**Kick-off: heavy press-tending robot for hire**

We are going to build a floor-mounted six-axis industrial robot arm for a firm that rents automation to stamping and forging shops. A unit loads and unloads one customer's presses for some months, then goes by truck to the next. Crews change, and units get knocked, hosed down and left in yards.

What it must do:
- Carry 200 kg, with its centre 300 mm ahead of the tool flange, at 3.2 m reach from the vertical axis to that flange.
- Turn at least 150° each way on its base. The three main axes reach 90°/s, the wrist's tilt 100°/s, the tool's rotation 250°/s.
- With the tool pointing straight ahead, put its last metre through a die opening 350 mm high and 600 mm wide.
- Return to a taught point within 0.1 mm.
- Meet IP67.
- Weigh no more than 1,800 kg, and stand on 1,150 × 800 mm, connections included.
- Remember its position through four months unplugged.
- Let a fitter free one joint at a time with the drives dead; the cabinet's 24 V supply may be used.

What it must fit:
- The renter's floor plates: eight M24 anchors on a 400 mm radius, in pairs 7.5° either side of each diagonal.
- Tools to ISO 9409-1-160-11-M12.
- Our existing controller cabinet, which holds drives and safety circuits. Its leads end in two 12-pole power plugs, a 3-pole 24 V plug and a 12-pole signal plug.

We plan 300 a year, at a factory cost of about €40,000 without the cabinet.

We machine, weld, bend sheet, paint and assemble in house. Within reach are forges, foundries for iron, steel and light alloys, gear cutters, heat treaters, extruders, plastics and rubber moulders, electronics assemblers, and the usual drive and bearing suppliers.

**Design reasoning**

**Three metres of lever**

I start with the arm stretched out. I put axis 2 350 mm ahead of axis 1, make the lower arm 1,225 mm long, and set the wrist centre 1,592.5 mm ahead of the elbow and 200 mm above it. The flange is 200 mm further on. With the lower arm leaning 85° forward, the wrist centre gets to 3,175 mm and the flange to 3,375 mm.

The payload weighs 1,962 N. It puts 1,962 × 3.33 = 6,500 N m on axis 2, 1,962 × 2.1 = 4,100 on axis 3 and 1,962 × 0.5 = 980 on axis 5. With the arm's own weight I estimate 16,000 N m at axis 2 and 6,800 at axis 3.

A parallel link would let me keep the elbow's motor and reducer, 117 kg, down at the shoulder. That takes 117 × 9.81 × 1.22 = 1,400 N m off axis 2. It also adds a second beam with its bearings, and limits how far the elbow folds back. A rented arm has to suit cells that nobody has drawn yet, so I take the plain chain and find the 1,400 N m elsewhere.

**Balancing the shoulder**

No reducer I can fit at the shoulder holds 16,000 N m for long, so something must share it. A counterweight 0.6 m behind the axis would need 10,000 / (9.81 × 0.6) = 1,700 kg, nearly the whole mass allowance. A gas cylinder is smaller, but its pressure must be checked between hires. I choose two nested steel springs in a can that swings on trunnions behind the shoulder.

The can's rod pulls on the lower arm 227 mm from axis 2. Upright, trunnion, pin and axis are in line and there is no torque. Leaning either way draws the rod out, by 244 mm at 85°. The pull rises from 19 to 45 kN, and 45 kN on a 221 mm lever gives close to 10,000 N m. By my estimate no pose leaves the drive more than 8,100 N m.

**Iron, patterns and the cost aim**

Base, frame, lower arm, elbow housing, wrist housing and tilting body could be welded boxes. Each would need many bent plates, stress relief and as much machining as a casting. At 300 a year patterns are cheap per piece, so the €40,000 settles it: sand-cast ductile iron. Aluminium would be lighter but well under half as stiff, and the mass limit has room.

The process asks for cored hollow sections, with 11 mm walls in the lower arm, for 3 mm of stock on machined faces, and for holes by which a casting is screwed down for milling. Covers that carry bearings are cast in aluminium A356 and lie metal to metal on pins, because a gasket would let the gear centres move.

**Joint by joint**

Axes 1 to 3 share one bought 9 kW motor, 48 N m at low speed and 4,000 rpm at most, so the renter stocks one spare. Speed sets the ratios.

- **Axis 2:** 239:1 gives 100°/s at 3,980 rpm. The motor offers 48 × 239 × 0.85 = 9,750 N m and the reducer 9,300. I rate it at 9,000 against the 8,100. The arm hangs on 24 M16 screws on a 139 mm radius. At 120 kN each and a friction of 0.12 they hold 48,000 N m, against a peak of 17,500.
- **Axis 3:** 217:1 gives 110°/s. The elbow's hub limits the reducer to 325 mm across, so it is built to order with two 40 mm discs for 8,000 N m. I rate it at 7,500 against 6,800.
- **Axis 1:** 37.7 × 108/22 = 185:1. On a level floor it holds no weight, and the reducer's 4,900 N m sets the rating. I want it hollow, so that the harness rises through a 108 mm bore and 170° each way only twists it. A pin under the frame meets a lug on the base at about 173°; in a crash at speed the pin bends and is renewed.

The bought reducers bring their own main bearings, so the lower arm can stand on one side of the frame without a second support.

**A wrist that goes into the die**

The opening decides the wrist. The tilting body is 215 mm wide and motor 5 is 260 mm long. In line on axis 5 they would leave 125 mm of the 600 for a reducer, both cheeks and the covers. So motor 5 lies crosswise, 361 mm behind the axis, and drives through three spur stages in one cheek: 98:1, or 18.5 × 98 × 0.85 = 1,540 N m, rated at 1,500 against about 1,010 held.

Driving the wrist from behind the elbow through nested shafts would save axis 3 about 320 N m, but fill the tube that I need for cables. Motor 6 therefore sits in the tilting body, with an 81:1 reducer: 6.4 × 81 × 0.85 = 440 N m.

Axis 4 turns the whole tube on two taper roller bearings. Its three spur stages make 135:1, and the gearing limits it to 1,400 N m against 980 from the payload. The gears are case-hardened 16MnCr5 with ground flanks for 0.05 to 0.06 mm of backlash a mesh. Their shafts stand at fixed bored centres, so only bearing preload is set at assembly, with shims.

The tube is 1.35 m long, more than our lathe takes, so it is two lengths with a full-penetration weld 20 mm deep. Standing, the seam sees 4,800 N m / 363,000 mm³ = 13 MPa. Peak torque on axis 3, reversed by axis 4, gives its root a range of 45 MPa, under the 52 that FAT 71 bears for good.

**Cables and the rear box**

Twelve motor cables start in a cast box behind the base. It also holds the resolver board, a battery and six brake-release buttons. The cables rise through axis 1; those for motors 3 to 6 cross the shoulder, run inside the lower arm and arc over to the elbow. Four loop into a plastic cap and go down the tube. There are no hoses inside; tapped pads on the arm take a customer's air line.

**Building and servicing it**

Reducer 1 goes into the frame, and the frame onto the base. Reducer 2, motor 2 and the lower arm follow. The balancer is closed in a press and hung in its trunnion bearings; a jack screw in its lid takes the springs' load while the rod's pin goes in. Elbow and wrist are built on the bench, and bolted on last with the box. The input gears of axes 2, 3 and 6 come out with their motors. The gear rooms of axes 4 and 5 have oil plugs.

**Check against the memo**

- 200 kg at 3.2 m: reach met, 3,375 mm to the flange. Holding torques are within the ratings by my estimates, and are to be tested.
- Turn: met, 170° each way against 150°.
- Speeds: the ratios allow 100°/s on the slowest main axis, 120°/s tilt and 285°/s tool, against 90, 100 and 250. But 8,100 N m at 100°/s, with the gearing's 0.85, is 17 kW from a 9 kW motor, so full speed at full load is for short moves; the maker must confirm 40 N m at 3,980 rpm, and it is to be tested.
- Die opening: met, 284 × 507 mm in 350 × 600.
- 0.1 mm: missed where the load on the wrist reverses, and otherwise to be tested. Axis 5 has about 2.5 arcmin of play, or 0.36 mm at the load's centre if the load reverses; axis 4 has 1.7, or 0.25 mm with the tool tilted square to the tube. Before release the gearing of both axes must be changed so that their play and the errors of the other four axes together move the load by less than 0.1 mm. The model doesn't have this change yet; it still shows the gearing with the play given here.
- IP67: to be tested.
- Mass: met at the design figure of 1,460 kg. My tally of pieces is nearer 1,550, also inside the limit of 1,800; the first unit gets weighed.
- Floor area: 1,019 × 720 mm with the sockets, inside 1,150 × 800. The cabinet's plugs and the bend of their cables have 162 mm behind the sockets; whether they fit isn't shown, and must be measured on the cabinet's leads.
- Memory: 8.5 Ah / 2 mA = 177 days from a fresh cell, against some 122; the drain is to be tested. The cell can't be recharged, so it must be renewed before less than four months are left in it.
- Freeing joints: met, one button an axis on the cabinet's 24 V.
- Floor plates and tool flange: met, with eight 26 mm holes on the 400 mm radius, 7.5° off the diagonals, and eleven M12 on a 160 mm circle.
- Plugs: the pole counts match; shells, keying and the power plugs' earth contacts are to be checked against the cabinet's.
- Cost: not costed; suppliers' quotes and our own work must be added up against the €40,000. Sand castings, shared motors and our own spur gearing serve it.

Weak spots still open: the elbow reducer's rating must be confirmed by its maker. Frequent work beyond about 55° of lean shortens the springs' life, which must be worked out to set when they are renewed. The motors are shut and uncooled; how long those of axes 2, 3 and 5 can hold the full load without overheating is to be tested. Heavy places in the castings may hide small voids, so the first ones go to ultrasonic testing.

design.py (build123d, millimetres) builds the pieces and their assembly, and ends with product, the parts list, where each made piece names the folder of its shop programs. Its other words: bodies: what moves as one, the first standing still; joins: how the copies of a body hold; joints: a tree, each at 0 in the pose drawn; loops: pins that close a linkage; couples: gears, screws, belts and cables; springs: their two ends; cables: drawn only; order: each copy with the way it comes from, and how far; show: about six seconds of the product at work; stands: false if it is held, hung or bolted down; mounted: what a wall, door or bench holds; yearly: how many are made in a year; spec: the ratings, loads, sizes and flows of such a product; drives: what moves each axis; tools: tool points with their payload; tolerances: datums, sizes and fits that matter, by piece. Part 1 of 5:

FILE: design.py
import math
from functools import cache
from typing import NamedTuple

from build123d import *


# ---------------------------------------------------------------- kinds of size

WAYS = {"+x": (1, 0, 0), "-x": (-1, 0, 0), "+y": (0, 1, 0), "-y": (0, -1, 0), "+z": (0, 0, 1), "-z": (0, 0, -1)}
PITCH = {3: 0.5, 4: 0.7, 5: 0.8, 6: 1, 8: 1.25, 10: 1.5, 12: 1.75, 16: 2}
CLEARANCE = {3: 3.4, 4: 4.5, 5: 5.5, 6: 6.6, 8: 9, 10: 11, 12: 13.5, 16: 17.5}
HEAD = {3: (5.5, 2.5), 4: (7, 3), 5: (8.5, 4), 6: (10, 5), 8: (13, 6), 10: (16, 8), 12: (18, 10), 16: (24, 14)}  # ISO 4762 head and key


def polar(r, angle, centre=(0, 0)):
    return centre[0] + r * math.cos(math.radians(angle)), centre[1] + r * math.sin(math.radians(angle))


def ring(r, count, start=0, centre=(0, 0)):
    return [polar(r, start + 360 * k / count, centre) for k in range(count)]


def fans(r, middle, count, step):
    """Three groups of holes, 120 degrees apart, between a carrier's crankshafts."""
    return [polar(r, middle + 120 * group + step * (k - (count - 1) / 2)) for group in range(3) for k in range(count)]


def grid(us, vs):
    return [(u, v) for u in us for v in vs]


def point(axis, level, spot=(0, 0)):
    """A spot is (y, z) across x, (x, z) across y and (x, y) across z."""
    u, v = spot
    return {"x": (level, u, v), "y": (u, level, v), "z": (u, v, level)}[axis[-1]]


def sign(side):
    return 1 if side[0] == "+" else -1


def spigot(bore, play=0):
    """The radius of a turned spigot that centres in an H7 bore."""
    return (bore - (play or PILOT_PLAY)) / 2


def groove(bore, start, play=0):
    """The corners of an O-ring's groove in a spigot."""
    return [(spigot(bore, play), start), (bore / 2 - GROOVE_DEEP, start), (bore / 2 - GROOVE_DEEP, start + GROOVE_WIDE), (spigot(bore, play), start + GROOVE_WIDE)]


class Seat(NamedTuple):
    """A round machined face or bore, open toward side; lead is the chamfer at its mouth, island the diameter of a stud that stays in its middle."""
    side: str
    floor: float
    spot: tuple
    d: float
    deep: float
    lead: float = 0
    island: float = 0


class Flat(NamedTuple):
    """A milled face between two corners, open toward side."""
    side: str
    floor: float
    low: tuple
    high: tuple
    deep: float = 6


class Keyway(NamedTuple):
    """A DIN 6885 keyway in the +x side of a shaft, from z = start to end."""
    floor: float
    wide: float
    start: float
    end: float


class Drill(NamedTuple):
    """A hole that is drilled, tapped (deep is the thread's length) or reamed."""
    at: tuple
    out: tuple
    d: float
    deep: float
    kind: str = "drill"
    through: bool = False
    fine: float = 0

    @property
    def pitch(self):
        return self.fine or PITCH[self.d]

    @property
    def core(self):
        return {"drill": self.d, "ream": self.d - 0.2}.get(self.kind) or round(self.d - self.pitch + 0.01, 1)

    @property
    def drilled(self):
        return self.deep + (0 if self.through or self.kind == "drill" else 2 if self.kind == "ream" else 2 * self.pitch)


def drills(side, level, spots, d, deep, kind="drill", through=False, fine=0):
    return [Drill(point(side, level, spot), WAYS[side], d, deep, kind, through, fine) for spot in spots]


class Screws(NamedTuple):
    """A set of socket screws: their heads bear at level, on that side of a grip of plates."""
    d: int
    length: float
    grip: float
    side: str
    level: float
    spots: list

    def clear(self, above=0):
        return drills(self.side, self.level + sign(self.side) * above, self.spots, CLEARANCE[self.d], self.grip + above, through=True)

    def tapped(self, through=0):
        deep = through or self.length - self.grip + 2 * PITCH[self.d]
        return drills(self.side, self.level - sign(self.side) * self.grip, self.spots, self.d, deep, "tap", bool(through))

    def seats(self, d, deep):
        return [Seat(self.side, self.level, spot, d, deep) for spot in self.spots]


class Teeth(NamedTuple):
    """Involute spur teeth, 20 degrees, from z = start to end."""
    module: float
    count: int
    shift: float
    start: float
    end: float
    thinned: float = 0.025  # half the backlash of its mesh

    @property
    def r(self):
        return self.module * self.count / 2

    @property
    def tip(self):
        return self.r + self.module * (1 + self.shift)

    @property
    def root(self):
        return self.r - self.module * (1.25 - self.shift)


class Motor(NamedTuple):
    """A servo motor with brake and resolver: flange on z = 0, shaft toward +z; longer is what its stack of laminations adds to the length of the basic size."""
    name: str
    square: float
    corner: float
    plate: float
    spigot: float
    holes: float
    screw: int
    body: float
    length: float
    shaft: float
    reach: float
    kg: float
    longer: float = 0

    def z(self, share):
        """The level at a share of the basic length; the stack lies in its front half."""
        return -share * self.length - self.longer * (share > 0.5)

    def screws(self, side, face, centre, length, turn=0):
        return Screws(self.screw, length, self.plate, side, face + sign(side) * self.plate, ring(self.holes / 2, 4, 45 + turn, centre))


class Reducer(NamedTuple):
    """A two-stage cycloidal reducer: carrier face on z = 0, motor toward +z; wider is what its discs add to the length of the basic size."""
    name: str
    flange: float
    flange_z: tuple
    case: float
    case_z: float
    carrier: float
    pilot: float
    length: float
    cranks: float
    sun: float
    bore: float
    ratio: float
    kg: float
    wider: float = 0


class Fitting(NamedTuple):
    """A socket or button that a nut draws onto its sealing ring: the panel's face is z = 0, the front toward +z."""
    name: str
    d: float
    pitch: float
    flange: float
    thick: float
    mouth: float
    back: float
    nut: tuple
    kg: float


class Bearing(NamedTuple):
    name: str
    bore: float
    od: float
    wide: float
    rollers: int
    kg: float


class Mount(NamedTuple):
    """How a gear shaft is carried: one cup in the iron housing, the other in a steel sleeve in the cover, behind a threaded cap."""
    bearing: Bearing
    sleeve: float
    thread: float

    @property
    def seat(self):
        return self.bearing.od - TIGHT

    @property
    def boss(self):
        """The radius of the housing's boss round the inner cup."""
        return self.bearing.od / 2 + 16

    @property
    def shim(self):
        return self.thread, self.sleeve, CAP_SHIM


class Holder(NamedTuple):
    """A split harness clamp whose foot is tapped."""
    size: tuple
    bore: float
    centre: float
    holes: list


def marks(*places):
    """Zero marks, each (point, way out): a pair across a joint stands in line when the axis is at 0."""
    return [Drill(tuple(at), tuple(out), *ZERO_MARK) for at, out in places]


# ---------------------------------------------------------------- axes

SHOULDER = (350, 780)  # axis 2, ahead of axis 1 and above the floor
LOWER_ARM = 1225  # axis 2 to axis 3
ELBOW_RISE = 200  # axis 3 up to axis 4
FOREARM = 1592.5  # axis 3 forward to the wrist centre
FLANGE_REACH = 200  # wrist centre to the tool flange
STOCK = 3  # on every machined face of a casting
CORE_PRINT = 30  # how far a core stands out of its casting
GASKET, BOX_GASKET, SQUEEZED = 0.4, 1.6, 0.8  # gaps that the gaskets fill, at this share of their thickness
FOAM, FOAM_STOP, FOAM_HOLE = 2.5, (6.4, 10), 9.7  # closed-cell gaskets of lid and panel, squeezed by 36 % down to a spacer ring that they grip at each screw
LIP = 0.6  # by which a seal's lip is stretched over its shaft
SLIP = 0.04  # off the diameter of a ground rod or pilot
PILOT_PLAY = 0.04  # off the diameter of a turned spigot, whose bore is finished to an H7 gauge
TIGHT = 0.02  # on the diameter of a pressed seat
SHRUNK = 0.06  # on the diameter of a bush that is shrunk in
DRIVEN = 0.09  # on the diameter of a cap, pin or wheel that its fit holds, and of a bearing in aluminium
GEAR_ROOM = 4  # machined round the tips of a wheel
ZERO_MARK, DOWEL = (4, 2), (8, 24)
# A dowel that pairs with another, or with a spigot, is a diamond pin: its two lands stand square to the line between the pair, so it only clocks the joint.
DIAMOND_SHANK, DIAMOND_LAND, DIAMOND_WIDE, DIAMOND_PLAY = 11.5, 1.6, 5.5, 0.07  # the head's play comes off its diameter
TOOLING, TOOLING_HEAD, TOOLING_SUNK = 7, 18, 6  # holes by which castings are screwed down for milling
PLUG_D, PLUG_PITCH, PLUG_LENGTH, PLUG_COLLAR = 16, 1.5, 12, 21  # DIN 908 oil plugs
DRAIN_PLUG, THROAT_PLUG = (12, 1.5, 10, 6), (8, 1, 8, 4)  # DIN 906 taper plugs: thread, pitch, length, key
CORD, GROOVE_DEEP, GROOVE_WIDE = 3, 2.5, 3.8  # O-rings, squeezed by 17 %

# ---------------------------------------------------------------- bought units

BIG_MOTOR = Motor("AC servo motor 9 kW, 48 N m, 4000 rpm, with 24 V 80 N m brake, resolver and thermistor", 180, 116, 18, 130, 200, 12, 180, 335, 35, 85, 45, 40)
WRIST_MOTOR = Motor("AC servo motor 3.9 kW, 18.5 N m, 4000 rpm, with 24 V 25 N m brake, resolver and thermistor", 130, 82, 12, 110, 145, 8, 130, 220, 28, 30, 19, 40)
HAND_MOTOR = Motor("AC servo motor 2 kW, 6.4 N m, 4500 rpm, with 24 V 9 N m brake, resolver and thermistor", 100, 66, 10, 80, 115, 8, 92, 160, 19, 24, 6)
SPIGOT_HIGH = 8
# The wrist motors' shafts have a 1:10 taper socket. The screw draws the pinion's shank in with 25 kN, to 95 MPa all round:
# it holds 140 N m against the 38 of peak or brake, and the tooth force takes 65 MPa off its mouth at most.
PINION_SOCKET, PINION_TAPER, PINION_SHANK, PINION_FIT, PINION_SCREW = (18, 32), 1 / 10, 30, 0.03, (8, 70)  # the socket: diameter at the mouth, depth
INPUT_SCREWS = {2: (12, 50), 3: (12, 70), 6: (6, 25)}  # each draws a keyed input gear onto the end of its motor's shaft
SHAFT_THREAD = {35: (12, 30), 28: (8, 19), 19: (6, 16)}  # DIN 332 tapped centres
SHAFT_KEY = {35: (10, 3), 19: (6, 2.5)}  # DIN 6885: width, and height above the shaft
PLUG_HIGH = 12  # the motors' power and resolver sockets
REDUCER_1 = Reducer("hollow cycloidal reducer, 4,900 N m, 37.7:1, with main bearings and centre gear", 480, (42, 68), 416, 23, 350, 200, 138, 125, 82, 130, 37.7, 102)
REDUCER_2 = Reducer("cycloidal reducer with wide discs, 239:1, 9,300 N m at 15 rpm, 23,000 at start and stop, with main bearings and input gear", 410, (55, 95), 346, 6, 310, 220, 150, 82, 20, 0, 239, 108, 15)
# The elbow's hub limits the diameter of its reducer, which is therefore built to order, with longer pins, discs and crank bearings than the catalogue's.
REDUCER_3 = Reducer("cycloidal reducer with two 40 mm discs, 217:1, 8,000 N m at 15 rpm, 19,800 at start and stop, with main bearings and input gear", 325, (79, 114), 276, 6, 246, 140, 125, 66, 18, 0, 217, 72, 44)
REDUCER_6 = Reducer("cycloidal reducer, 600 N m, 81:1, with main bearings and input gear", 189, (18, 36), 156, 4, 130, 50, 70, 35, 10, 0, 81, 9)
PILOT_HIGH = 4  # of a carrier's spigot
MAIN_SHOULDER = 2  # a reducer's main bearings lie between shoulders of case and carrier
CASE_GROOVE, CARRIER_RING = 2.5, 232  # from a reducer's flange to its O-ring; bore of the O-ring in the hollow reducer's face
TUBE_FRONT_BEARING = Bearing("single-row tapered roller bearing 32928, 140 x 190 x 32", 140, 190, 32, 30, 2.5)
TUBE_REAR_BEARING = Bearing("single-row tapered roller bearing 32926, 130 x 180 x 32", 130, 180, 32, 28, 2.4)
TILT_BEARING = Bearing("single-row tapered roller bearing 32014 X, 70 x 110 x 25", 70, 110, 25, 22, 0.84)
LAYSHAFT_BEARING = Bearing("single-row tapered roller bearing 32008 X, 40 x 68 x 19", 40, 68, 19, 18, 0.27)
CLUSTER_BEARING = Bearing("single-row tapered roller bearing 30205, 25 x 52 x 16.25", 25, 52, 16.25, 14, 0.15)
CENTRE_BEARING = Bearing("deep-groove ball bearing 61828, 140 x 175 x 18", 140, 175, 18, 32, 0.85)
SWIVEL_BEARING = Bearing("spherical roller bearing 22209 E, 45 x 85 x 23, greased, with two Nilos rings", 45, 85, 23, 0, 0.58)
HUB_SEAL, TUBE_SEAL, STUB_SEAL, ROD_SEAL = (120, 140, 12), (165, 195, 13), (80, 110, 10), (60, 72, 7)
ROD_BUSH = (60, 65, 40)
BIG_BUFFER, SMALL_BUFFER = (50, 30, 10, 14), (30, 20, 8, 10)  # diameter, height, stud and its length
TUBE_SHIM, TILT_SHIM = (130, 139, 2), (70, 90, 1)  # picked by measurement to preload the taper roller bearings of axes 4 and 5
CLAMP_BLOCK, CLAMP_BORE, CLAMP_HOLES = (71, 30, 58), 38, 52  # DIN 3015 group 5: across, along the cables, high
CELL_CLIP, CABLE_CLIP, CLIP_WIDE = (26, 22), (22, 20), 15  # bore as fitted, and from its centre to the screw
ARM_HOLDER = Holder((46, 44, 64), CLAMP_BORE, 40, [(0, -12.5), (0, 12.5)])  # size: across, along the cables, high
BASE_HOLDER = Holder((100, 30, 90), 68, 48, [(-42, 0), (42, 0)])
POWER_SOCKET = Fitting("keyed circular jam-nut socket M56x2, 12 poles and earth, 1000 V 80 A, IP67", 56, 2, 70, 4, 17, 22, (65, 6), 0.3)
BRAKE_SOCKET = Fitting("keyed circular jam-nut socket M25x1.5, 3 poles, 60 V 16 A, IP67", 25, 1.5, 34, 3, 17, 22, (30, 5), 0.06)
SIGNAL_SOCKET = Fitting("keyed circular jam-nut socket M25x1.5, 12 poles, 60 V 3 A, IP67", 25, 1.5, 34, 3, 17, 22, (30, 5), 0.06)
BUTTON = Fitting("panel push button 16 mm, momentary, flush, 3 A, IP67", 16, 1, 18, 2, 0, 26, (18, 3), 0.018)
FITTING_THREAD, FITTING_FLAT, SEALING_RING = 15, 1.5, 1
LUG_THICK, LUG_LONG, LUG_BARREL = 1, 26.5, 5.6  # M6 ring terminal for 6 mm2

# ---------------------------------------------------------------- wrist gearing
# Axes 4 and 5 each have three spur stages. At the peak torques the flanks see 1,500 MPa and the roots 560 MPa at most.
# The shafts stand at fixed centres, bored from the dowels of housing and cover. The flanks are ground for 0.05 mm of backlash a mesh (0.06 in the first),
# of which centres within 0.02 and a run-out of 0.02 leave 0.02 at the least: 2.5 arcmin on axis 5, 1.7 on axis 4.
# Each cap is tightened home, with threadlocker, on a shim that is picked to preload the shaft's bearings by 0.05; the O-ring in its head closes the oil bath.

LAYSHAFT_MOUNT, CLUSTER_MOUNT = Mount(LAYSHAFT_BEARING, 85, 65), Mount(CLUSTER_BEARING, 62, 50)
SLEEVE_LONG, SLEEVE_COLLAR, CONE_PROUD = 29, 4, 3
CAP_PITCH, CAP_RELIEF, CAP_SHIM, CAP_HEAD, CAP_PLAY = 1.5, 3, 1, 7, 0.1
CAP_TOP = SLEEVE_LONG + CAP_SHIM + CAP_HEAD  # from a gear shaft's outer shoulder to the cover's outside
CAP_GROOVE = CAP_TOP - (CAP_HEAD + GROOVE_WIDE) / 2
MOTOR_PINION_TEETH, FIRST_WHEEL_TEETH = Teeth(1.5, 14, 0.3, 32, 54, 0.03), Teeth(1.5, 95, -0.3, 2, 22, 0.03)
FIRST_STAGE, MOTOR_SETBACK = MOTOR_PINION_TEETH.r + FIRST_WHEEL_TEETH.r, 31
PINION_NECK = (PINION_SOCKET[0] + PINION_FIT) / 2
MOTOR_PINION = [(0, WRIST_MOTOR.reach - PINION_SHANK), (PINION_NECK - PINION_TAPER * PINION_SHANK / 2, WRIST_MOTOR.reach - PINION_SHANK, 0.5), (PINION_NECK, WRIST_MOTOR.reach), (PINION_NECK, MOTOR_PINION_TEETH.start),
                (MOTOR_PINION_TEETH.tip, MOTOR_PINION_TEETH.start), (MOTOR_PINION_TEETH.tip, MOTOR_PINION_TEETH.end), (0, MOTOR_PINION_TEETH.end)]
PINION_HOLE = 36
# The wheels are tempered at 170 C, so they are shrunk on at 150 C at most, on the bench, onto shafts cooled in dry ice: that gives 2.4 per mille, of which 1 is play for joining.
# By friction alone the seats of 28, 44 and 50 then carry 520, 1,100 and 2,600 N m, against peaks of 260, 650 and 1,580; the keys back them up.
WHEEL_FIT = {28: 0.04, 44: 0.06, 50: 0.07}  # on the seat's diameter
FIRST_SEAT, FIRST_HUB, FIRST_KEY, FIRST_KEY_Z, CLUSTER_SHAFT = 28, 24, (8, 7, 4, 20), (2, 22), 30
FIRST_WHEEL = [(FIRST_SEAT / 2, 0, 0.5), (18, 0), (20, FIRST_WHEEL_TEETH.start), (FIRST_WHEEL_TEETH.tip, FIRST_WHEEL_TEETH.start), (FIRST_WHEEL_TEETH.tip, FIRST_WHEEL_TEETH.end), (24, FIRST_WHEEL_TEETH.end), (22, FIRST_HUB), (FIRST_SEAT / 2, FIRST_HUB, 0.5)]
PINION_TEETH = {4: Teeth(2.5, 18, 0.2, 46, 70), 5: Teeth(2.5, 14, 0.3, 51, 96)}  # each ends on its shaft's outer bearing
LAY_WHEEL_TEETH = {4: Teeth(2.5, 70, -0.2, 48, 68), 5: Teeth(2.5, 86, -0.3, 52, 94)}
LAY_PINION_TEETH = {4: Teeth(3, 19, 0.2, 1, 47), 5: Teeth(4, 23, 0, 1, 50)}
LAY_SEAT, LAY_KEY, LAY_HUB = {4: 44, 5: 50}, {4: (12, 8, 5, 20), 5: (14, 9, 5.5, 40)}, 58
WHEEL_4_TEETH, OUTPUT_TEETH = Teeth(3, 97, -0.2, 4, 48), Teeth(4, 54, 0, 23, 70)
WHEEL_4_POCKET, LAY_WHEEL_POCKET, OUTPUT_POCKET = (184, 256, 20), (86, 186, 66), (78, 188, 41)  # diameters, and the z of the floor

# ---------------------------------------------------------------- base

FOOT_SIZE, FOOT_Z, FOOT_CORNER = (752, 720), (20, 50), 36
ANCHORS = [polar(400, 45 + 90 * k + side * 7.5) for k in range(4) for side in (-1, 1)]  # M24
ANCHOR_HOLE, ANCHOR_BOSS, ANCHOR_TOP, FOOT_PAD = 26, 19, 76, 37
BASE_TOP, BASE_CEILING, BASE_WALL = 212, 180, 13
BASE_DRUM = [(0, 30), (312, 30), (308, 140, 8), (290, 141), (238, 186, 10), (214, 189, 10), (197, 200, 6), (194, BASE_TOP + STOCK), (0, BASE_TOP + STOCK)]
BASE_ROOM = [(0, -10), (298, -10), (294, 124, 14), (226, BASE_CEILING - STOCK, 14), (60, BASE_CEILING - STOCK), (60, 230), (0, 230)]
SIDE_LOBES = [(30, 214, 132, 358, 30), (100, 206, 130, 355, 28), (139, 152, 122, 351, 10)]  # height, half length, half flat, half width, sweep
FRONT_LOBE = [(30, 374, 204), (95, 371, 200), (139, 302, 150)]  # height, reach, half width
REAR_FACE = -385
REAR_NECK = [(30, -205, 192), (138, -205, 188)]  # height, front, half width
REAR_FLANGE = [(130, -294, 187), (208, -338, 184)]
REAR_WINDOW = ((-110, 45), (110, 118))
BASE_RIBS, RIB_START = 24, 10.5
BASE_RIB = [(136, 215, 309, 17), (188, 215, 299, 10)]  # height, from and to radius, half width
BASE_RIB_CORE = [(110, 250, 292, 10), (132, 250, 298, 9.5), (174, 250, 291, 4.5)]  # each rib is cored out from below
BASE_LUG = [(-329, 130), (-233, 130), (-233, 228, 6), (-250, 247, 6), (-329, 245, 6)]  # the stop pin meets it past 170 degrees
BASE_TAB, BASE_TAB_HALF = ((-260, 240), (-245, 268)), 10  # carries the zero mark of axis 1
BASE_STUDS, BASE_STUD_R = [((321, 0), 120, 134), ((-284, -170), 132, 158)], 6.5  # on the front lobe and the rear neck: spot, root, top
SKIRT_NOTCH = [(-3, 10), (13, 10), (13, 20), (5, 28), (-3, 20)]
BASE_DOWEL = polar(150, 10)
BASE_LUG_HALF = 17
BASE_SCREWS = Screws(16, 60, BASE_TOP - BASE_CEILING, "-z", BASE_CEILING, ring(150, 18))
BASE_DRAIN, BASE_DRAIN_LONG = Drill((0, 205, 203), WAYS["+y"], DRAIN_PLUG[0], DRAIN_PLUG[2] + 8, "tap", fine=DRAIN_PLUG[1]), 120
BASE_EARTH_SCREW = Screws(6, 12, 2 * LUG_THICK, "-z", BASE_CEILING - 2 * LUG_THICK, [(-110, 0)])
SLEEVE_FLANGE, SLEEVE_PILOT, SLEEVE_PLAY, SLEEVE_GROOVE = 170, 126, 0.16, 17
SLEEVE_SCREWS = Screws(6, 16, 6, "-z", BASE_CEILING - 6, ring(75, 4, 45))
SLEEVE = [(54, 0, 1), (SLEEVE_FLANGE / 2, 0, 1), (SLEEVE_FLANGE / 2, 6), (spigot(SLEEVE_PILOT, SLEEVE_PLAY), 6), *groove(SLEEVE_PILOT, SLEEVE_GROOVE, SLEEVE_PLAY),
          (spigot(SLEEVE_PILOT, SLEEVE_PLAY), 30, 1), (60, 30), (60, 258, 1.5), (54, 258, 1.5)]
BOTTOM_PLATE = [(-380, -186, 10), (-250, -186), (-120, -300, 40), (114, -300, 10), (114, 300, 10), (-120, 300, 40), (-250, 186), (-380, 186, 10)]
BOTTOM_SCREWS = Screws(6, 16, 3, "-z", FOOT_Z[0] - 3, [(-345, -179), (-345, 179), (-270, -179), (-270, 179)])
SHEET = 3
BASE_HOLDER_X = -235
BASE_HOLDER_SCREWS = Screws(8, 16, SHEET, "-z", BOTTOM_SCREWS.level, [(BASE_HOLDER_X, y) for y, _ in BASE_HOLDER.holes])

# ---------------------------------------------------------------- connection box

BOX_FRONT, BOX_REAR, BOX_HALF, BOX_Z, BOX_WALL = REAR_FACE - BOX_GASKET, -590, 250, (15, 203), 7
BOX_PLAN = [(BOX_REAR - STOCK, -BOX_HALF, 8), (BOX_FRONT, -BOX_HALF, 55), (BOX_FRONT, BOX_HALF, 55), (BOX_REAR - STOCK, BOX_HALF, 8)]
BOX_CHEEK = [(-580, BOX_Z[0]), (-580, BOX_Z[1] + STOCK), (-643, BOX_Z[1] + STOCK), (-617, 155, 20), (-612, BOX_Z[0], 4)]
BOX_RIM, BOX_REAR_WALL = 20, 18
GROMMET_WINDOW, GROMMET_BLOCK = ((-104, 51), (104, 112)), 16  # the grommet's block bears on the wall round it
BOX_WINDOW = ((-190, 48), (190, 165))
GROMMET_HOLES = {(axis, which): ((20 * axis - 30, 12 * axis - 102)[which], 82) for axis in range(1, 7) for which in (0, 1)}  # each motor's power (0) and resolver (1) cable
EARTH_HOLE, EARTH_LEAD = (10, 102), 5
CABLE_SIZES = {1: (14, 7), 2: (14, 7), 3: (14, 7), 4: (10, 7), 5: (10, 6), 6: (9, 6)}
BOX_SCREWS = Screws(10, 25, BOX_WALL + BOX_GASKET, "-x", BOX_FRONT - BOX_WALL, grid((-145, 145), (62, 112)))
LID_PLAN = [(-643, -BOX_HALF, 4), (BOX_FRONT, -BOX_HALF, 55), (BOX_FRONT, BOX_HALF, 55), (-643, BOX_HALF, 4)]
LID_SCREWS = Screws(5, 12, SHEET + BOX_GASKET, "+z", BOX_Z[1] + BOX_GASKET + SHEET, grid((-580, -400), (-165, -55, 55, 165)) + grid((-560, -460), (-237, 237)))
PANEL = ((-214, 26), (214, 187))
PANEL_FACE = BOX_REAR - BOX_GASKET - SHEET
PANEL_SCREWS = Screws(6, 14, SHEET + BOX_GASKET, "-x", PANEL_FACE, grid((-202, -68, 68, 202), (37, 176)))
POWER_AT, SIGNAL_AT, BRAKE_SOCKET_AT = [(-45, 100), (40, 100)], (-125, 100), (135, 70)  # motors 1 to 3 and 4 to 6, keyed unlike
BUTTONS = grid((100, 135, 170), (108, 143))  # brake release, one an axis
BOARD, BOARD_Z, POST_R = 1.6, 36, 6
MEASURING_BOARD, MEASURING_AT = (110, 130), (-490, -150)
BRAKE_BOARD, BRAKE_AT = (70, 130), (-480, 140)
BOARD_EDGE = 5
RESOLVER_PLUGS, LINK_PLUG, CELL_PLUG = [(35, 18 * (k - 2.5)) for k in range(6)], (-42, 20), (-42, 46)
BRAKE_INLET, BUTTON_PLUGS, BRAKE_PLUGS = (0, -56), *[[(x, 16 * k - 35) for k in range(6)] for x in (-21, 21)]
CELL, CELL_AT = (26, 50), (-545, -20)  # keeps the revolution counts


def board_holes(size, centre=(0, 0)):
    return [(centre[0] + u * (size[0] / 2 - BOARD_EDGE), centre[1] + v * (size[1] / 2 - BOARD_EDGE)) for u, v in grid((-1, 1), (-1, 0, 1))]


BOARD_SCREWS = Screws(3, 8, BOARD, "+z", BOARD_Z + BOARD, board_holes(MEASURING_BOARD, MEASURING_AT) + board_holes(BRAKE_BOARD, BRAKE_AT))
CELL_SCREW = Screws(6, 10, 2, "+z", BOARD_Z + 2, [(CELL_AT[0] + CELL_CLIP[1], CELL_AT[1])])
EARTH_SCREW = Screws(6, 12, 2 * LUG_THICK, "+z", BOARD_Z + 2 * LUG_THICK, [(-490, 30)])
POSTS = {**dict.fromkeys(BOARD_SCREWS.spots, POST_R), **dict.fromkeys(CELL_SCREW.spots + EARTH_SCREW.spots, POST_R + 2)}

# ---------------------------------------------------------------- frame and axis 1

FRAME_FACE, DECK_Z = BASE_TOP + REDUCER_1.flange_z[1], 425
FRAME_DRUM = [(0, FRAME_FACE - STOCK), (260, FRAME_FACE - STOCK), (260, 358), (250, 362), (249, 405, 14), (222, DECK_Z, 10), (0, DECK_Z)]
FRAME_ROOM = [(0, 260), (205, 260), (205, 316, 6), (240, 330, 10), (236, 398, 10), (212, 409, 10), (104, 409, 8), (100, 377), (84, 377), (84, 395), (60, 395), (60, 440), (0, 440)]
CENTRE_BEARING_Z, DECK_SEAL_Z = 380, 415  # the bearing is pressed onto the centre gear, and slides into the frame
RING_1_SCREWS = Screws(16, 35, 12, "-z", FRAME_FACE - 12, ring(224, 18, 0))
TRAY_SIDE = [(-328, 401), (-316, 352, 12), (-210, 310, 30), (160, 317, 120), (255, 366), (581, 597, 4), (569, 613), (245, 385), (185, 357, 110), (-82, 357, 30), (-110, 401)]
TRAY_PLAN = [(-330, -326, 20), (-105, -326, 60), (-10, -354, 60), (105, -354, 60), (215, -280, 120), (335, -128, 40), (600, -128, 20), (600, 113, 20), (290, 113, 40), (150, 258, 100), (-110, 276, 120), (-330, 50, 50)]
TRAY_HOLLOW = [(-307, 250), (200, 250), (178, 342, 10), (-92, 342, 20), (-114, 372, 8), (-307, 372, 3)]
TRAY_RIM = 14
PLATFORM_Z = 398
PLATFORM_RIB, PLATFORM_RIB_Y = [(-150, 392), (-96, 366), (-72, 380), (-96, 418, 8), (-128, 418, 8)], (-231, -195)  # from the bracket's seat to the drum
WEB = [(-25, 415), (250, 378), (574, 600, 4), (555, 718), (350, 900), (190, 897), (83, 862, 4), (80, 640, 200), (45, 520)]
WEB_Y = (96, 111)
NEAR_WEB, NEAR_WEB_Y = [(86, 608), (211, 597), (388, 474), (568, 601), (552, 716), (350, 896), (190, 893), (87, 858)], (-22, -8)  # closes a box round the shoulder's hub
CORE_HOLES, CORE_HOLE_R = [(142, 644), (392, 522)], 22
FAR_FLANGE, FAR_FLANGE_Y = [(-22, 415), (-4, 415), (61, 513), (97, 638, 200), (99, 850), (85, 850), (82, 640, 200), (47, 519)], 150
FAR_GUSSET, FAR_GUSSET_X = [(105, 400), (222, 400), (222, 430), (146, 700), (105, 700)], (87, 103)
RIB_CLIP_X = 74
RIB_CLIP_SCREWS = Screws(6, 12, 2, "-x", RIB_CLIP_X - 2, [(0, 650), (84, 648)])
REAR_RIB = [(78, 600), (93, 600), (97, 850), (82, 855)]
REAR_STRUT = [(-60, 420), (25, 420), (72, 505, 150), (93, 604), (78, 604), (55, 512, 150), (5, 450, 70)]
MIDDLE_RIB = [(90, 602), (210, 589, 40), (384, 470), (394, 480), (215, 603, 50), (90, 616)]
RIB_Y, MIDDLE_RIB_Y, STRUT_THICK = -112, -84, 18
FRAME_STOPS, STOP_R, STOP_Y = (163, -38), 262, -103  # the pads that the lower arm's buffers meet
STOP_PAD = (232, 289, 18)  # from and to radius, thickness
STOP_GUSSETS, STOP_GUSSET_Y = [[(84, 850), (92, 770), (124, 838)], [(430, 508), (571, 603), (531, 634)]], (-126, -110)  # they back the pads' near ends
ZERO_2_ANGLE = -40
SHOULDER_FACE, MOTOR_2_FACE = -35, 118
SHOULDER_HUB = [(0, SHOULDER_FACE - STOCK), (212, SHOULDER_FACE - STOCK), (212, 6, 10), (192, 26, 20), (176, 100), (0, 100)]
SHOULDER_ROOM = [(0, -50), (170, -50), (170, 30, 10), (158, 87, 14), (37, 87), (37, 130), (0, 130)]
MOTOR_2_PAD = [polar(BIG_MOTOR.corner + 6, 45 + 90 * k + side * 8, SHOULDER) for k in range(4) for side in (-1, 1)]
RING_2_SCREWS = Screws(16, 65, 40, "-y", SHOULDER_FACE - 40, ring(189, 24, 7.5, SHOULDER))
CENTRE_TEETH, PINION_1_TEETH = Teeth(3, 108, 0, 144, 174, 0.08), Teeth(3, 22, 0, 58, 90, 0.08)
MOTOR_1_ANGLE, MOTOR_1_FACE = 130, 445
MOTOR_1_AT = polar(CENTRE_TEETH.r + PINION_1_TEETH.r, MOTOR_1_ANGLE)
PINION_1 = [(BIG_MOTOR.shaft / 2 - TIGHT, 14, 1), (26, 14, 1), (26, 58), (PINION_1_TEETH.tip, 58), (PINION_1_TEETH.tip, 90), (BIG_MOTOR.shaft / 2 - TIGHT, 90, 1)]
MOTOR_1_SCREWS = BIG_MOTOR.screws("+z", MOTOR_1_FACE, MOTOR_1_AT, 35)
MOTOR_2_SCREWS = BIG_MOTOR.screws("+y", MOTOR_2_FACE, SHOULDER, 35)
STOP_PIN_X, STOP_PIN_Z, STOP_PIN_SHANK, STOP_PIN_SOCKET = 303, 359, 48, 64  # the pin gives way in a crash, and is then renewed
STOP_PIN = [(0, -160), (19, -160, 2), (19, -152), (17.5, -152), (17.5, -148), (19, -148), (19, -112), (25, -96), (25, 0), ((STOP_PIN_SHANK + DRIVEN) / 2, 0),
            ((STOP_PIN_SHANK + DRIVEN) / 2, STOP_PIN_SOCKET, 1), (0, STOP_PIN_SOCKET)]
STOP_BLOCK = [(256, STOP_PIN_Z - STOCK), (350, STOP_PIN_Z - STOCK), (360, 440), (345, 500, 8), (262, 484, 8)]
STOP_BLOCK_HALF = 42
DRUM_BOSS, DRUM_BOSS_R, PINION_BOSS_R = (104, -226), 20, 52
CLAMP_POST, CLAMP_POST_Y = [(0, 350), (84, 350), (84, 445, 10), (48, 484, 10), (5, 455, 20)], (-350, -332)
STAY_AT, STAY_ANGLE, STAY_THICK = (48, 445), 50, 8
STAY = [(-16, -24, 4), (128, -24), (128, -40, 3), (150, -40, 3), (150, 40, 3), (128, 40), (128, 24), (-16, 24, 4)]
STAY_HOLES, STAY_CLAMP, STAY_WINDOW = [(0, -12), (0, 12)], 139, (72, 0, 16)
STAY_SCREWS = Screws(8, 20, STAY_THICK, "-y", CLAMP_POST_Y[0] - STAY_THICK, [polar(v, STAY_ANGLE + 90, STAY_AT) for _, v in STAY_HOLES])
STAY_CLAMP_AT = polar(STAY_CLAMP, STAY_ANGLE, STAY_AT)
STAY_CLAMP_SCREWS = Screws(6, 65, CLAMP_BLOCK[2], "+y", CLAMP_POST_Y[0] + CLAMP_BLOCK[2], ring(CLAMP_HOLES / 2, 2, STAY_ANGLE + 90, STAY_CLAMP_AT))
WEB_BOSS, WEB_BOSS_R = (191, 514), 44
FRAME_TOOLING_Y = ring(26, 6, 0, WEB_BOSS) + [(455, 562), (114, 700), (-310, 520), (-250, 480)]
FRAME_TOOLING_Z = [(-285, -200), (-285, -130), (-285, 20), (-240, -190), (-70, -300), (-20, -310), (45, -300), (120, -290), (170, -235), (360, -105), (450, -105)]
DECK_PLUG, SHOULDER_PLUGS = (-60, -150), [polar(138, a, SHOULDER) for a in (150, 270)]

# ---------------------------------------------------------------- balancer, along its own x from the trunnions

TRUNNION, BALANCER_Y, CRANK = (-349, 679), -215, 227
BALANCER_ANGLE = math.degrees(math.atan2(SHOULDER[1] - TRUNNION[1], SHOULDER[0] - TRUNNION[0]))
BALANCER_SPAN = math.dist(SHOULDER, TRUNNION)
EYE_X = BALANCER_SPAN - CRANK
CAN_REAR, CAN_FRONT, SPRING_WALL = -204, 370, 338
CAN = [(0, CAN_REAR - STOCK), (202, CAN_REAR - STOCK), (202, -180, 5), (175, -152, 10), (175, 347, 9), (145, 350), (144, CAN_FRONT + STOCK), (0, CAN_FRONT + STOCK)]
CAN_ROOM = [(0, -220), (163, -220), (163, SPRING_WALL, 4), (97, SPRING_WALL), (96, SPRING_WALL - 9), (84, SPRING_WALL - 9), (74, 348), (52, 348), (52, 390), (0, 390)]
CAN_PAD, CAN_BOSS_R, CAN_BOSS_Y = ((-185, -42), (0, 42)), 52, 186
LIFTING_BOSS = (70, 32, 201)  # along, radius, top
CAN_TOOLING = ring(190, 4, 45)
LID_THICK, LID_R, LID_THREAD = 12, 200, (30, 2)  # under the cap a jack screw takes the springs' load while the eye's pin goes into the fork
CAN_SCREWS = Screws(10, 30, LID_THICK, "-x", CAN_REAR - LID_THICK, ring(182, 12, 0))
CAN_CAP = [(0, 11), (36, 11), (38, 0), (58, 0), (58, 5, 1), (45, 5), (40, 16, 3), (0, 16)]
CAP_SCREWS = Screws(6, 12, 5, "-x", CAN_REAR - LID_THICK - 5, ring(51.5, 4, 45))
GUIDE_PILOT, GUIDE_THICK, GUIDE_LONG, GUIDE_BORE = 110, 28, 190, 62
GUIDE = [(ROD_BUSH[1] / 2, -GUIDE_LONG, 1), (42, -GUIDE_LONG), (48, -50), (spigot(GUIDE_PILOT), -30), (spigot(GUIDE_PILOT), 0), (107, 0, 1), (107, GUIDE_THICK, 3), (46, GUIDE_THICK, 1), (46, 4),
         (ROD_SEAL[1] / 2, 4, 0.5), (ROD_SEAL[1] / 2, -4), (ROD_BUSH[1] / 2, -4, 0.5), (ROD_BUSH[1] / 2, -44), (GUIDE_BORE / 2, -44), (GUIDE_BORE / 2, -GUIDE_LONG + 40), (ROD_BUSH[1] / 2, -GUIDE_LONG + 40)]
GUIDE_SCREWS = Screws(10, 45, GUIDE_THICK, "+x", CAN_FRONT + GUIDE_THICK, ring(92, 8, 22.5))
ROD_REAR, ROD_SHOULDER, ROD_THREAD = -166, 380, (30, 2, 38)
ROD = [(0, 0), (ROD_BUSH[0] / 2 - SLIP / 2, 0, 1), (ROD_BUSH[0] / 2 - SLIP / 2, ROD_SHOULDER - ROD_REAR, 2), (13.4, ROD_SHOULDER - ROD_REAR), (13.4, ROD_SHOULDER - ROD_REAR + 5), (ROD_THREAD[0] / 2, ROD_SHOULDER - ROD_REAR + 5),
       (ROD_THREAD[0] / 2, ROD_SHOULDER - ROD_REAR + ROD_THREAD[2], 1.5), (0, ROD_SHOULDER - ROD_REAR + ROD_THREAD[2])]
ROD_LOCK, ROD_LOCK_X = (8, 12), 403  # the eye is tightened home on the shoulder, with threadlocker; two brass-tipped set screws then lock it at whatever angle it stands
PISTON_REAR, OUTER_SEAT, INNER_SEAT = -200, -186, -182
PISTON = [(0, 16), (40, 16), (80, 0), (148, 0, 2), (148, OUTER_SEAT - PISTON_REAR, 1), (127.5, OUTER_SEAT - PISTON_REAR), (127.5, INNER_SEAT - PISTON_REAR, 1), (97.5, INNER_SEAT - PISTON_REAR), (97.5, 40, 2),
          (30, 40, 1), (30, ROD_REAR - PISTON_REAR), (0, ROD_REAR - PISTON_REAR)]
PISTON_SCREWS = Screws(12, 40, 18, "-x", ROD_REAR - 18, ring(17, 4, 45))
# Two shot-peened, preset springs pull with 19 kN when the arm is upright, and with 45 kN at 85 degrees.
OUTER_SPRING = dict(wire=30, outer=318, active_coils=5.75, free_length=715, fitted_length=SPRING_WALL - OUTER_SEAT)
INNER_SPRING = dict(wire=25, outer=248, active_coils=7.25, free_length=665, fitted_length=SPRING_WALL - INNER_SEAT)
EYE_R, EYE_THICK, EYE_NECK = 58, 50, 29
PIN_HEAD, TRUNNION_R, TRUNNION_SHOULDER = 52, 30, CAN_BOSS_Y + 8  # the trunnions are cast on, and slide into bearings that are pressed into the ears
EAR_INNER, EAR_SEAT, EAR_OUTER = 191, TRUNNION_SHOULDER + SWIVEL_BEARING.wide, 229  # from the balancer's middle
TRUNNION_END = EAR_SEAT - 0.5
EAR_R, EAR_CAP, CAP_THICK = 68, 115, 5
BRACKET = [(-321, PLATFORM_Z - STOCK + 2, 2), (-112, PLATFORM_Z - STOCK + 2, 2), (*TRUNNION, EAR_R)]
BRACKET_WEB, BRACKET_KNEE, BRACKET_FOOT = 20, 600, (-320, -238)
BRACKET_FRONT = [(BALANCER_Y - EAR_OUTER + 2, 760), (BALANCER_Y - EAR_OUTER + 2, BRACKET_KNEE, 80), (BRACKET_FOOT[0], PLATFORM_Z + 8), (BRACKET_FOOT[0], PLATFORM_Z - STOCK), (BRACKET_FOOT[1], PLATFORM_Z - STOCK), (BRACKET_FOOT[1], 432, 8),
                 (-275, 446, 60), (-338, 494, 100), (BALANCER_Y - EAR_OUTER + 2 + BRACKET_WEB, 622, 60), (BALANCER_Y - EAR_OUTER + 2 + BRACKET_WEB, 760)]  # (y, z): it leans in under the balancer
BRACKET_PADS, BRACKET_PAD_R = [(-295, 582), (-245, 582), (-270, 522), (-220, 522)], 14
BRACKET_SCREWS = Screws(16, 50, 23, "-z", PLATFORM_Z - 23, [(x, -285) for x in (-285, -240, -195, -150)])
BRACKET_DOWELS, BRACKET_DOWEL, PULL_THREAD = [(-294, -255), (-172, -255)], (16, 40), (8, 14)  # they take the twist, and are drawn by their threads; their holes are reamed through frame and bracket together

# ---------------------------------------------------------------- lower arm, from axis 2

ELBOW = (0, LOWER_ARM)
ARM_SIDE = [(0, 0, 197), (-40, 255, 301), (*ELBOW, 167), (-452, 370, -349)]  # hub, front knee, top hub, rear knee
ARM_CREST = [(0, 0, 150), (-40, 275, 244), (24, LOWER_ARM, 92), (-190, 365, -188)]  # the flat between the bevels
ARM_PARTING, ARM_BEVEL, ARM_OUT, ARM_WALL = -290, -335, -410, 11
HUB_2_FACE = SHOULDER_FACE - REDUCER_2.flange_z[1]
ELBOW_FACE = -120
HUB_3_FACE = ELBOW_FACE - REDUCER_3.flange_z[1]
ARM_FRONT = [(-138, -230), (-138, 330, 300), (-225, 720, 300), (-225, 1420), (-357, 1420), (-362, 1130, 200), (-407, 985, 200), (-407, 290, 200), (-376, 130, 300), (-352, -230)]  # (y, z)
ARM_FRONT_ROOM = [(-149, 60), (-149, 330, 300), (-236, 720, 300), (-236, 1180), (-351, 1180), (-351, 1128, 200), (-396, 983, 200), (-396, 291, 200), (-365, 132, 300), (-360, 60)]
RECESS_2, RECESS_3, HUB_2_GRIP, HUB_3_GRIP = 166, 143, 32, 30
DISC_2, DISC_3 = 118, 73
HUB_2_SCREWS = Screws(16, 60, HUB_2_GRIP, "-y", HUB_2_FACE - HUB_2_GRIP, fans(139, BALANCER_ANGLE, 8, 10.5))
HUB_3_SPOTS = fans(110, 90, 9, 11.5) + fans(88, 90, 4, 14)
HUB_3_SCREWS = Screws(12, 50, HUB_3_GRIP, "-y", HUB_3_FACE - HUB_3_GRIP, [(x, z + LOWER_ARM) for x, z in HUB_3_SPOTS])
HARNESS_WINDOWS = [((75, 175), -310, 130, 90), ((50, LOWER_ARM - 150), -305, 120, 70)]  # spot, y, long and wide
CRANK_AT = polar(CRANK, 180 + BALANCER_ANGLE)
FORK_R, FORK_HALF, FORK_SLOT = 48, 60, 28
FORK_ROOM = 45  # from the pin to the hub's wall
PIN_SHOULDER, PIN_LONG, PIN_BUSH_END = FORK_HALF - SWIVEL_BEARING.wide / 2, 106, 2 * FORK_HALF + 8  # pin and bush clamp the eye's bearing between them
ROD_PIN = [(0, 0), ((PIN_HEAD - SLIP) / 2, 0, 1), ((PIN_HEAD - SLIP) / 2, PIN_SHOULDER, 0.5), ((SWIVEL_BEARING.bore - TIGHT) / 2, PIN_SHOULDER), ((SWIVEL_BEARING.bore - TIGHT) / 2, PIN_LONG, 2), (0, PIN_LONG)]

PIN_BUSH = [((SWIVEL_BEARING.bore + TIGHT) / 2, PIN_SHOULDER + SWIVEL_BEARING.wide, 0.5), ((PIN_HEAD + SHRUNK) / 2, PIN_SHOULDER + SWIVEL_BEARING.wide, 0.5), ((PIN_HEAD + SHRUNK) / 2, 2 * FORK_HALF - 2), (28.5, 2 * FORK_HALF - 2),
            (28.5, PIN_BUSH_END, 1), (0, PIN_BUSH_END), (0, PIN_LONG + 2), ((SWIVEL_BEARING.bore + TIGHT) / 2, PIN_LONG + 2)]
PIN_SCREW_SUNK = 14
PIN_SCREW = Screws(12, 110, PIN_LONG - PIN_SCREW_SUNK, "-y", BALANCER_Y - FORK_HALF + PIN_SCREW_SUNK, [CRANK_AT])
ARM_STOPS = (88.5, 56.5)  # faces of the pads under the axis 2 buffers
ELBOW_STOPS, ELBOW_STOP_R, ELBOW_STOP_Y = (-53.5, -112.5), 215, -203
ARM_PADS = [((35, 268), 72, 26), ((120, 243), 72, 25), ((48, 503), 0, 28), ((0, 978), 100, 25), ((90, 996), 100, 25), ((48, 967), 0, 30)]  # spot, lean, hole pitch
ARM_PAD_R, ARM_PAD_TOP, HOLDER_FACE = 17, -412, -381
HOLDER_PADS = [ARM_PADS[1], ARM_PADS[4]]  # their screws hold the harness inside the arm
HOLDER_SCREWS = Screws(8, 35, HOLDER_FACE - ARM_PAD_TOP - 7, "-y", ARM_PAD_TOP + 7, [polar(s * pitch / 2, lean, spot) for spot, lean, pitch in HOLDER_PADS for s in (-1, 1)])
ARM_EARTH_SCREW = Screws(6, 10, LUG_THICK, "-y", HUB_2_SCREWS.level - STOCK - 2 - LUG_THICK, [(14, 16)])
HUB_2_DOWEL, HUB_3_DOWEL, ZERO_3_ANGLE = polar(139, BALANCER_ANGLE + 60), polar(110, 150), 42
ARM_STUDS = [((0, 196), -397), ((52, 260), -408), ((-27, 1021), -402)]  # spot, top
ARM_DIMPLES = [((-120, 1070), 112, -371), ((152, 1078), 92, -386)]  # spot, lean, top

# ---------------------------------------------------------------- arm housing and axis 4, from the tube's axis above axis 3

AXIS_3 = (0, -ELBOW_RISE)
CASE_FACE, CASE_FLOOR, CASE_FRONT, HOUSING_NOSE = -200, -171, -157, 308
BARREL_R = 112
BARREL = [(0, -165), (178, -165), (178, CASE_FRONT), (121, -123, 6), (BARREL_R, -116, 8), (BARREL_R, 287, 5), (103, HOUSING_NOSE), (103, HOUSING_NOSE + STOCK), (0, HOUSING_NOSE + STOCK)]
REAR_SEAT, FRONT_SEAT = -140, 250  # backs of the tube bearings' outer rings
BARREL_ROOM = [(0, -210), (87, -210), (87, REAR_SEAT - STOCK), (81, REAR_SEAT - STOCK), (81, -126), (95, -108, 10), (95, 220, 10), (86, 236), (86, FRONT_SEAT + STOCK), (92, FRONT_SEAT + STOCK), (92, 320), (0, 320)]
CASE_HOLLOW = [(106, -180), (152, -180), (152, -162, 6), (106, -134, 8)]
GEARS_4_X, CLUSTER_4_ANGLE, MOTOR_4_ANGLE = CASE_FLOOR - CONE_PROUD, 40, -82
LAYSHAFT_4_AT = (WHEEL_4_TEETH.r + LAY_PINION_TEETH[4].r, 0)
CLUSTER_4_AT = polar(LAY_WHEEL_TEETH[4].r + PINION_TEETH[4].r, CLUSTER_4_ANGLE, LAYSHAFT_4_AT)
MOTOR_4_AT, MOTOR_4_FACE = polar(FIRST_STAGE, MOTOR_4_ANGLE, CLUSTER_4_AT), GEARS_4_X + MOTOR_SETBACK
SHAFTS_4 = [(LAYSHAFT_MOUNT, LAYSHAFT_4_AT), (CLUSTER_MOUNT, CLUSTER_4_AT)]
GEAR_CASE, CASE_RIM = [(0, 0, 180), (*LAYSHAFT_4_AT, 122), (*CLUSTER_4_AT, 106)], 26
MOTOR_4_SCREWS = WRIST_MOTOR.screws("+x", MOTOR_4_FACE, MOTOR_4_AT, 25, MOTOR_4_ANGLE)
RAIL, RAIL_Y = [(-135, 80), (160, 80), (156, 110), (120, 140, 8), (-135, 140)], (46, 61)
RAIL_LIP, RAIL_LIP_PROUD = [(RAIL[-1][0], 131), (117, 131), (150, 104), *RAIL[2:]], 3
NOSE_BOSS = (250, 19, 115)  # along, radius, top
RAIL_PADS, RAIL_PAD, RAIL_PAD_Y = [(-88, 118), (101, 118)], 28, 67
SIDE_PAD, SIDE_PAD_SIZE, SIDE_PAD_Y, SIDE_PAD_HOLES = (158, 68), (58, 52), -107, [(143, 55), (173, 55)]
SYNC_TAB = ((280, -110), (HOUSING_NOSE + STOCK, -97))
MOTOR_3_FACE = 40
ELBOW_HUB = [(0, ELBOW_FACE - STOCK), (168, ELBOW_FACE - STOCK), (168, -88, 8), (146, -66, 20), (128, 28, 8), (0, 28)]
ELBOW_BORE = 33  # deep, for the reducer's case
ELBOW_MOUTH = [(0, -135), (135, -135), (135, -79), (0, -79)]
ELBOW_ROOM = [(0, -85), (133, -85), (131, -66), (115, 10, 12), (37, 10), (37, 50), (0, 50)]
RING_3_SCREWS = Screws(12, 55, 35, "-y", ELBOW_FACE - 35, ring(149, 24, 7.5, AXIS_3))
MOTOR_3_SCREWS = BIG_MOTOR.screws("+y", MOTOR_3_FACE, AXIS_3, 35)
GUSSET, GUSSET_Y = [(110, -300), (174, -244), (252, -128, 30), (270, -85), (110, -85)], (-62, -46)
GUSSET_LIP, GUSSET_LIP_PROUD = [(175, -242.5), (246, -137), (239, -132.5), (168, -238)], 6
HOUSING_STOPS, HOUSING_STOP = (25, 59), (190, 240, 16)  # pads under the axis 3 buffers: angles; from and to radius, thickness
STOP_LUG, STOP_LUG_Y = [polar(r, a, AXIS_3) + (6,) for r, a in ((172, 42), (232, 44), (250, 54), (238, 66), (172, 72))], -126  # the root of the upper pad
STOP_LUG_BEVEL = (12, 20)  # wide, high
CLAMP_RIB = ((223, -75), (229, -17))  # from the barrel to the clamp's pad
HOUSING_CLAMP, HOUSING_CLAMP_Y = (262, -86), -122
HOUSING_CLAMP_SCREWS = Screws(6, 65, CLAMP_BLOCK[2], "-y", HOUSING_CLAMP_Y - CLAMP_BLOCK[2], [(HOUSING_CLAMP[0] + s * CLAMP_HOLES / 2, HOUSING_CLAMP[1]) for s in (-1, 1)])
LOOP_CLIP, LOOP_CLIP_Z = (-182, 70), -190
LOOP_SCREW = Screws(6, 12, 2, "-z", LOOP_CLIP_Z - 2, [(LOOP_CLIP[0], LOOP_CLIP[1] + CABLE_CLIP[1])])
ELBOW_PORT_R, ELBOW_PORT_Y, ELBOW_PORT_ANGLES = 142, -20, (180, 270)  # level and drain
CASE_DRAIN_X, CASE_DRAIN_ANGLE = -180, 257
HOUSING_TOOLING_X = [polar(169, a) for a in (103, 129, 154)] + [(111, -140), polar(95, -20, CLUSTER_4_AT)]  # 6 of sealing face stay between each and the oil
HOUSING_TOOLING_Y = [(185, -195), (222, -140)] + [polar(156, a, AXIS_3) for a in (210, 240, 270, 300)]
COVER_FACE, COVER_CEILING = CASE_FACE, GEARS_4_X - PINION_TEETH[4].end
COVER_BACK = COVER_CEILING - CAP_TOP
COVER_LEVELS = [(COVER_FACE + STOCK, 0), (-226, 1), (-240, 9), (COVER_BACK - STOCK, 54)]  # x, inset
COVER_SCREWS = Screws(8, 30, 14.5, "-x", CASE_FACE - 14.5, [polar(168, 180 + 25.7 * (k - 3.5)) for k in range(9)] + [(144, -127), *[polar(110, a, LAYSHAFT_4_AT) for a in (-70, -42)],
                                                            *[polar(94, a, CLUSTER_4_AT) for a in (-42, 2, 46, 89)], (172, 166), (86, 167)])
COVER_DOWELS = [polar(168, 180), polar(94, 24, CLUSTER_4_AT)]
COVER_PLUG = (150, 90)
COVER_FIN = [(-222, 172, 7), (COVER_BACK + 1, 150, 5.5)]  # x, how far down it reaches, half width
CAP_GROMMET, TUBE_GROMMET, GROMMET_LONG = (COVER_BACK - 16, 54), (-545, 138), 18  # rear face and diameter; the second from the wrist centre
LANES = {(5, 0): (-8, 8), (5, 1): (7, 10), (6, 0): (-2, -10), (6, 1): (12, -4)}  # of the cables in the tube
BLACK_CAP = [(26, 21, 3), (26, -6, 2), (62.9, -6, 1), (62.9, 0), (103, 0), (103, 6, 1), (86, 6), (84, 17), (78, 21)]
BLACK_CAP_SCREWS = Screws(5, 16, 6, "-x", COVER_BACK - 6, ring(95, 4, 45))
REAR_SEAL_X, TUBE_SEAL_X = -268, 293  # the shoulders that the seals are pressed to
TUBE_REAR, TUBE_BORE, TUBE_ROOT_R, TUBE_BLEND = -270, 96, 90, (507, 528, 45)  # the blend: from, to, radius
TUBE_MOUTH = (126, 330)  # diameter and start of the wider bore at the front
# The tube is too long for the lathe, so it is welded from two lengths where its wall is 20 thick
# The seam is a full-penetration MAG V butt with an open root on the spigot as backing, ground flush and tested by ultrasound all round.
# Standing, 4,800 N m give 13 MPa at its face and 10 at its root; the peak torque of axis 3, reversed by axis 4, gives the root a range of 45, under the 52 that FAT 71 bears for good.
TUBE_SEAM, ROOT_GAP, WELD_ANGLE, TUBE_SPIGOT = 478, 6, 30, (140, 25)  # the spigot bottoms in its socket, which sets the gap
WELD_BEVEL = (TUBE_ROOT_R - TUBE_SPIGOT[0] / 2) * math.tan(math.radians(WELD_ANGLE))
WHEEL_4_SEAT, WHEEL_4_X, WHEEL_4_HUB = 128, REAR_SEAT - TUBE_REAR_BEARING.wide, 52
LOCK_NUT = (125, 2, 160, 21)  # KM 25
TUBE_COLLAR = REAR_SEAT - 0.06 * TUBE_REAR_BEARING.wide + TUBE_SHIM[2]  # the nut draws wheel, cone and shim solid against it
TUBE_SHAFT = [(TUBE_BORE / 2, TUBE_REAR), (HUB_SEAL[0] / 2, TUBE_REAR, 1.5), (HUB_SEAL[0] / 2, -248), (LOCK_NUT[0] / 2, -248, 1.5), (LOCK_NUT[0] / 2, WHEEL_4_X - WHEEL_4_HUB + 5),
              ((WHEEL_4_SEAT + DRIVEN) / 2, WHEEL_4_X - WHEEL_4_HUB + 5, 1), ((WHEEL_4_SEAT + DRIVEN) / 2, WHEEL_4_X + 2), ((TUBE_REAR_BEARING.bore + TIGHT) / 2, WHEEL_4_X + 4), ((TUBE_REAR_BEARING.bore + TIGHT) / 2, TUBE_COLLAR),
              (TUBE_SHIM[1] / 2, TUBE_COLLAR), (TUBE_SHIM[1] / 2, FRONT_SEAT - 12), ((TUBE_FRONT_BEARING.bore + TIGHT) / 2, FRONT_SEAT - 3), ((TUBE_FRONT_BEARING.bore + TIGHT) / 2, FRONT_SEAT + TUBE_FRONT_BEARING.wide),
              (TUBE_SEAL[0] / 2, FRONT_SEAT + TUBE_FRONT_BEARING.wide, 2), (TUBE_SEAL[0] / 2, HOUSING_NOSE + 2), (TUBE_ROOT_R, HOUSING_NOSE + 2, 1), (TUBE_ROOT_R, TUBE_SEAM - ROOT_GAP - WELD_BEVEL),
              ((TUBE_SPIGOT[0] + TIGHT) / 2, TUBE_SEAM - ROOT_GAP), ((TUBE_SPIGOT[0] + TIGHT) / 2, TUBE_SEAM + TUBE_SPIGOT[1], 1), (TUBE_MOUTH[0] / 2, TUBE_SEAM + TUBE_SPIGOT[1]), (TUBE_MOUTH[0] / 2, TUBE_MOUTH[1]), (TUBE_BORE / 2, TUBE_MOUTH[1] - 15)]
WHEEL_4_KEY = (18, 11, 7, 40)  # width, height, depth in the shaft, length; it clocks the wheel and backs up its shrink fit, which alone carries 3,500 N m
WHEEL_4 = [(WHEEL_4_SEAT / 2, 0, 1), (75, 0), (79, WHEEL_4_TEETH.start), (WHEEL_4_TEETH.tip, WHEEL_4_TEETH.start), (WHEEL_4_TEETH.tip, WHEEL_4_TEETH.end), (80, WHEEL_4_TEETH.end), (78, WHEEL_4_HUB), (WHEEL_4_SEAT / 2, WHEEL_4_HUB, 1)]

# ---------------------------------------------------------------- wrist, from the wrist centre

WRIST_FACE, WRIST_PILOT, TUBE_FLANGE = -518, 150, 22
TUBE_END = FOREARM + WRIST_FACE - TUBE_SEAM
TUBE_R, TUBE_WALL, FLANGE_R = 84, 11, 113
WRIST_SCREWS = Screws(12, 40, TUBE_FLANGE, "-x", WRIST_FACE - TUBE_FLANGE, ring(99, 12, 15))
WRIST_DOWEL = polar(99, 90)
TUBE_PAD, TUBE_PAD_HOLES, FLANGE_PAD_HOLES = (84, 44, 32), (77, 93), (-70, 70)
NECK = [(-500, -FLANGE_R, FLANGE_R, -FLANGE_R, FLANGE_R, FLANGE_R - 1), (-465, -118, 120, -116, 113, 104), (-420, -134, 138, -119, 114, 78), (-360, -146, 149, -122, 116, 58), (-170, -146, 149, -131, 121, 50)]  # x, y0, y1, z0, z1, corner
NECK_WALL, NECK_MOUTH, NECK_FLANGE, THROAT = 10, 68, 32, 232
FIELD, NECK_FIELD, OVAL_FIELD = (14, 40), (-504, -110.5), (-324, 1.5)  # sunk fields for the foundry's marks: size; along and floor; along and depth
OVAL = [(0, 0, 124), (-150, 0, 124), (-372, 0, 73), (-150, 0, 124)]  # the line of the cover screws
OVAL_RIM, OVAL_COVER, OVAL_ROOM = 14, 18, 10
GEAR_CHEEK, GEAR_FLOOR, GEAR_FACE = -103, -114, -158
GEARS_5_Y = GEAR_FLOOR - CONE_PROUD
OVAL_CEILING = GEARS_5_Y - PINION_TEETH[5].end
OVAL_EDGE, OVAL_TOP = OVAL_CEILING - 10, OVAL_CEILING - CAP_TOP
OVAL_CREST = [(0, 0, 57), (-150, 0, 54), (-372, 0, 44), (-150, 0, 54)]
FAR_CHEEK, FAR_FLOOR, FAR_FACE, FAR_TOP = 124, 136, 184, 256  # its deep rim holds the tilt bearings' preload
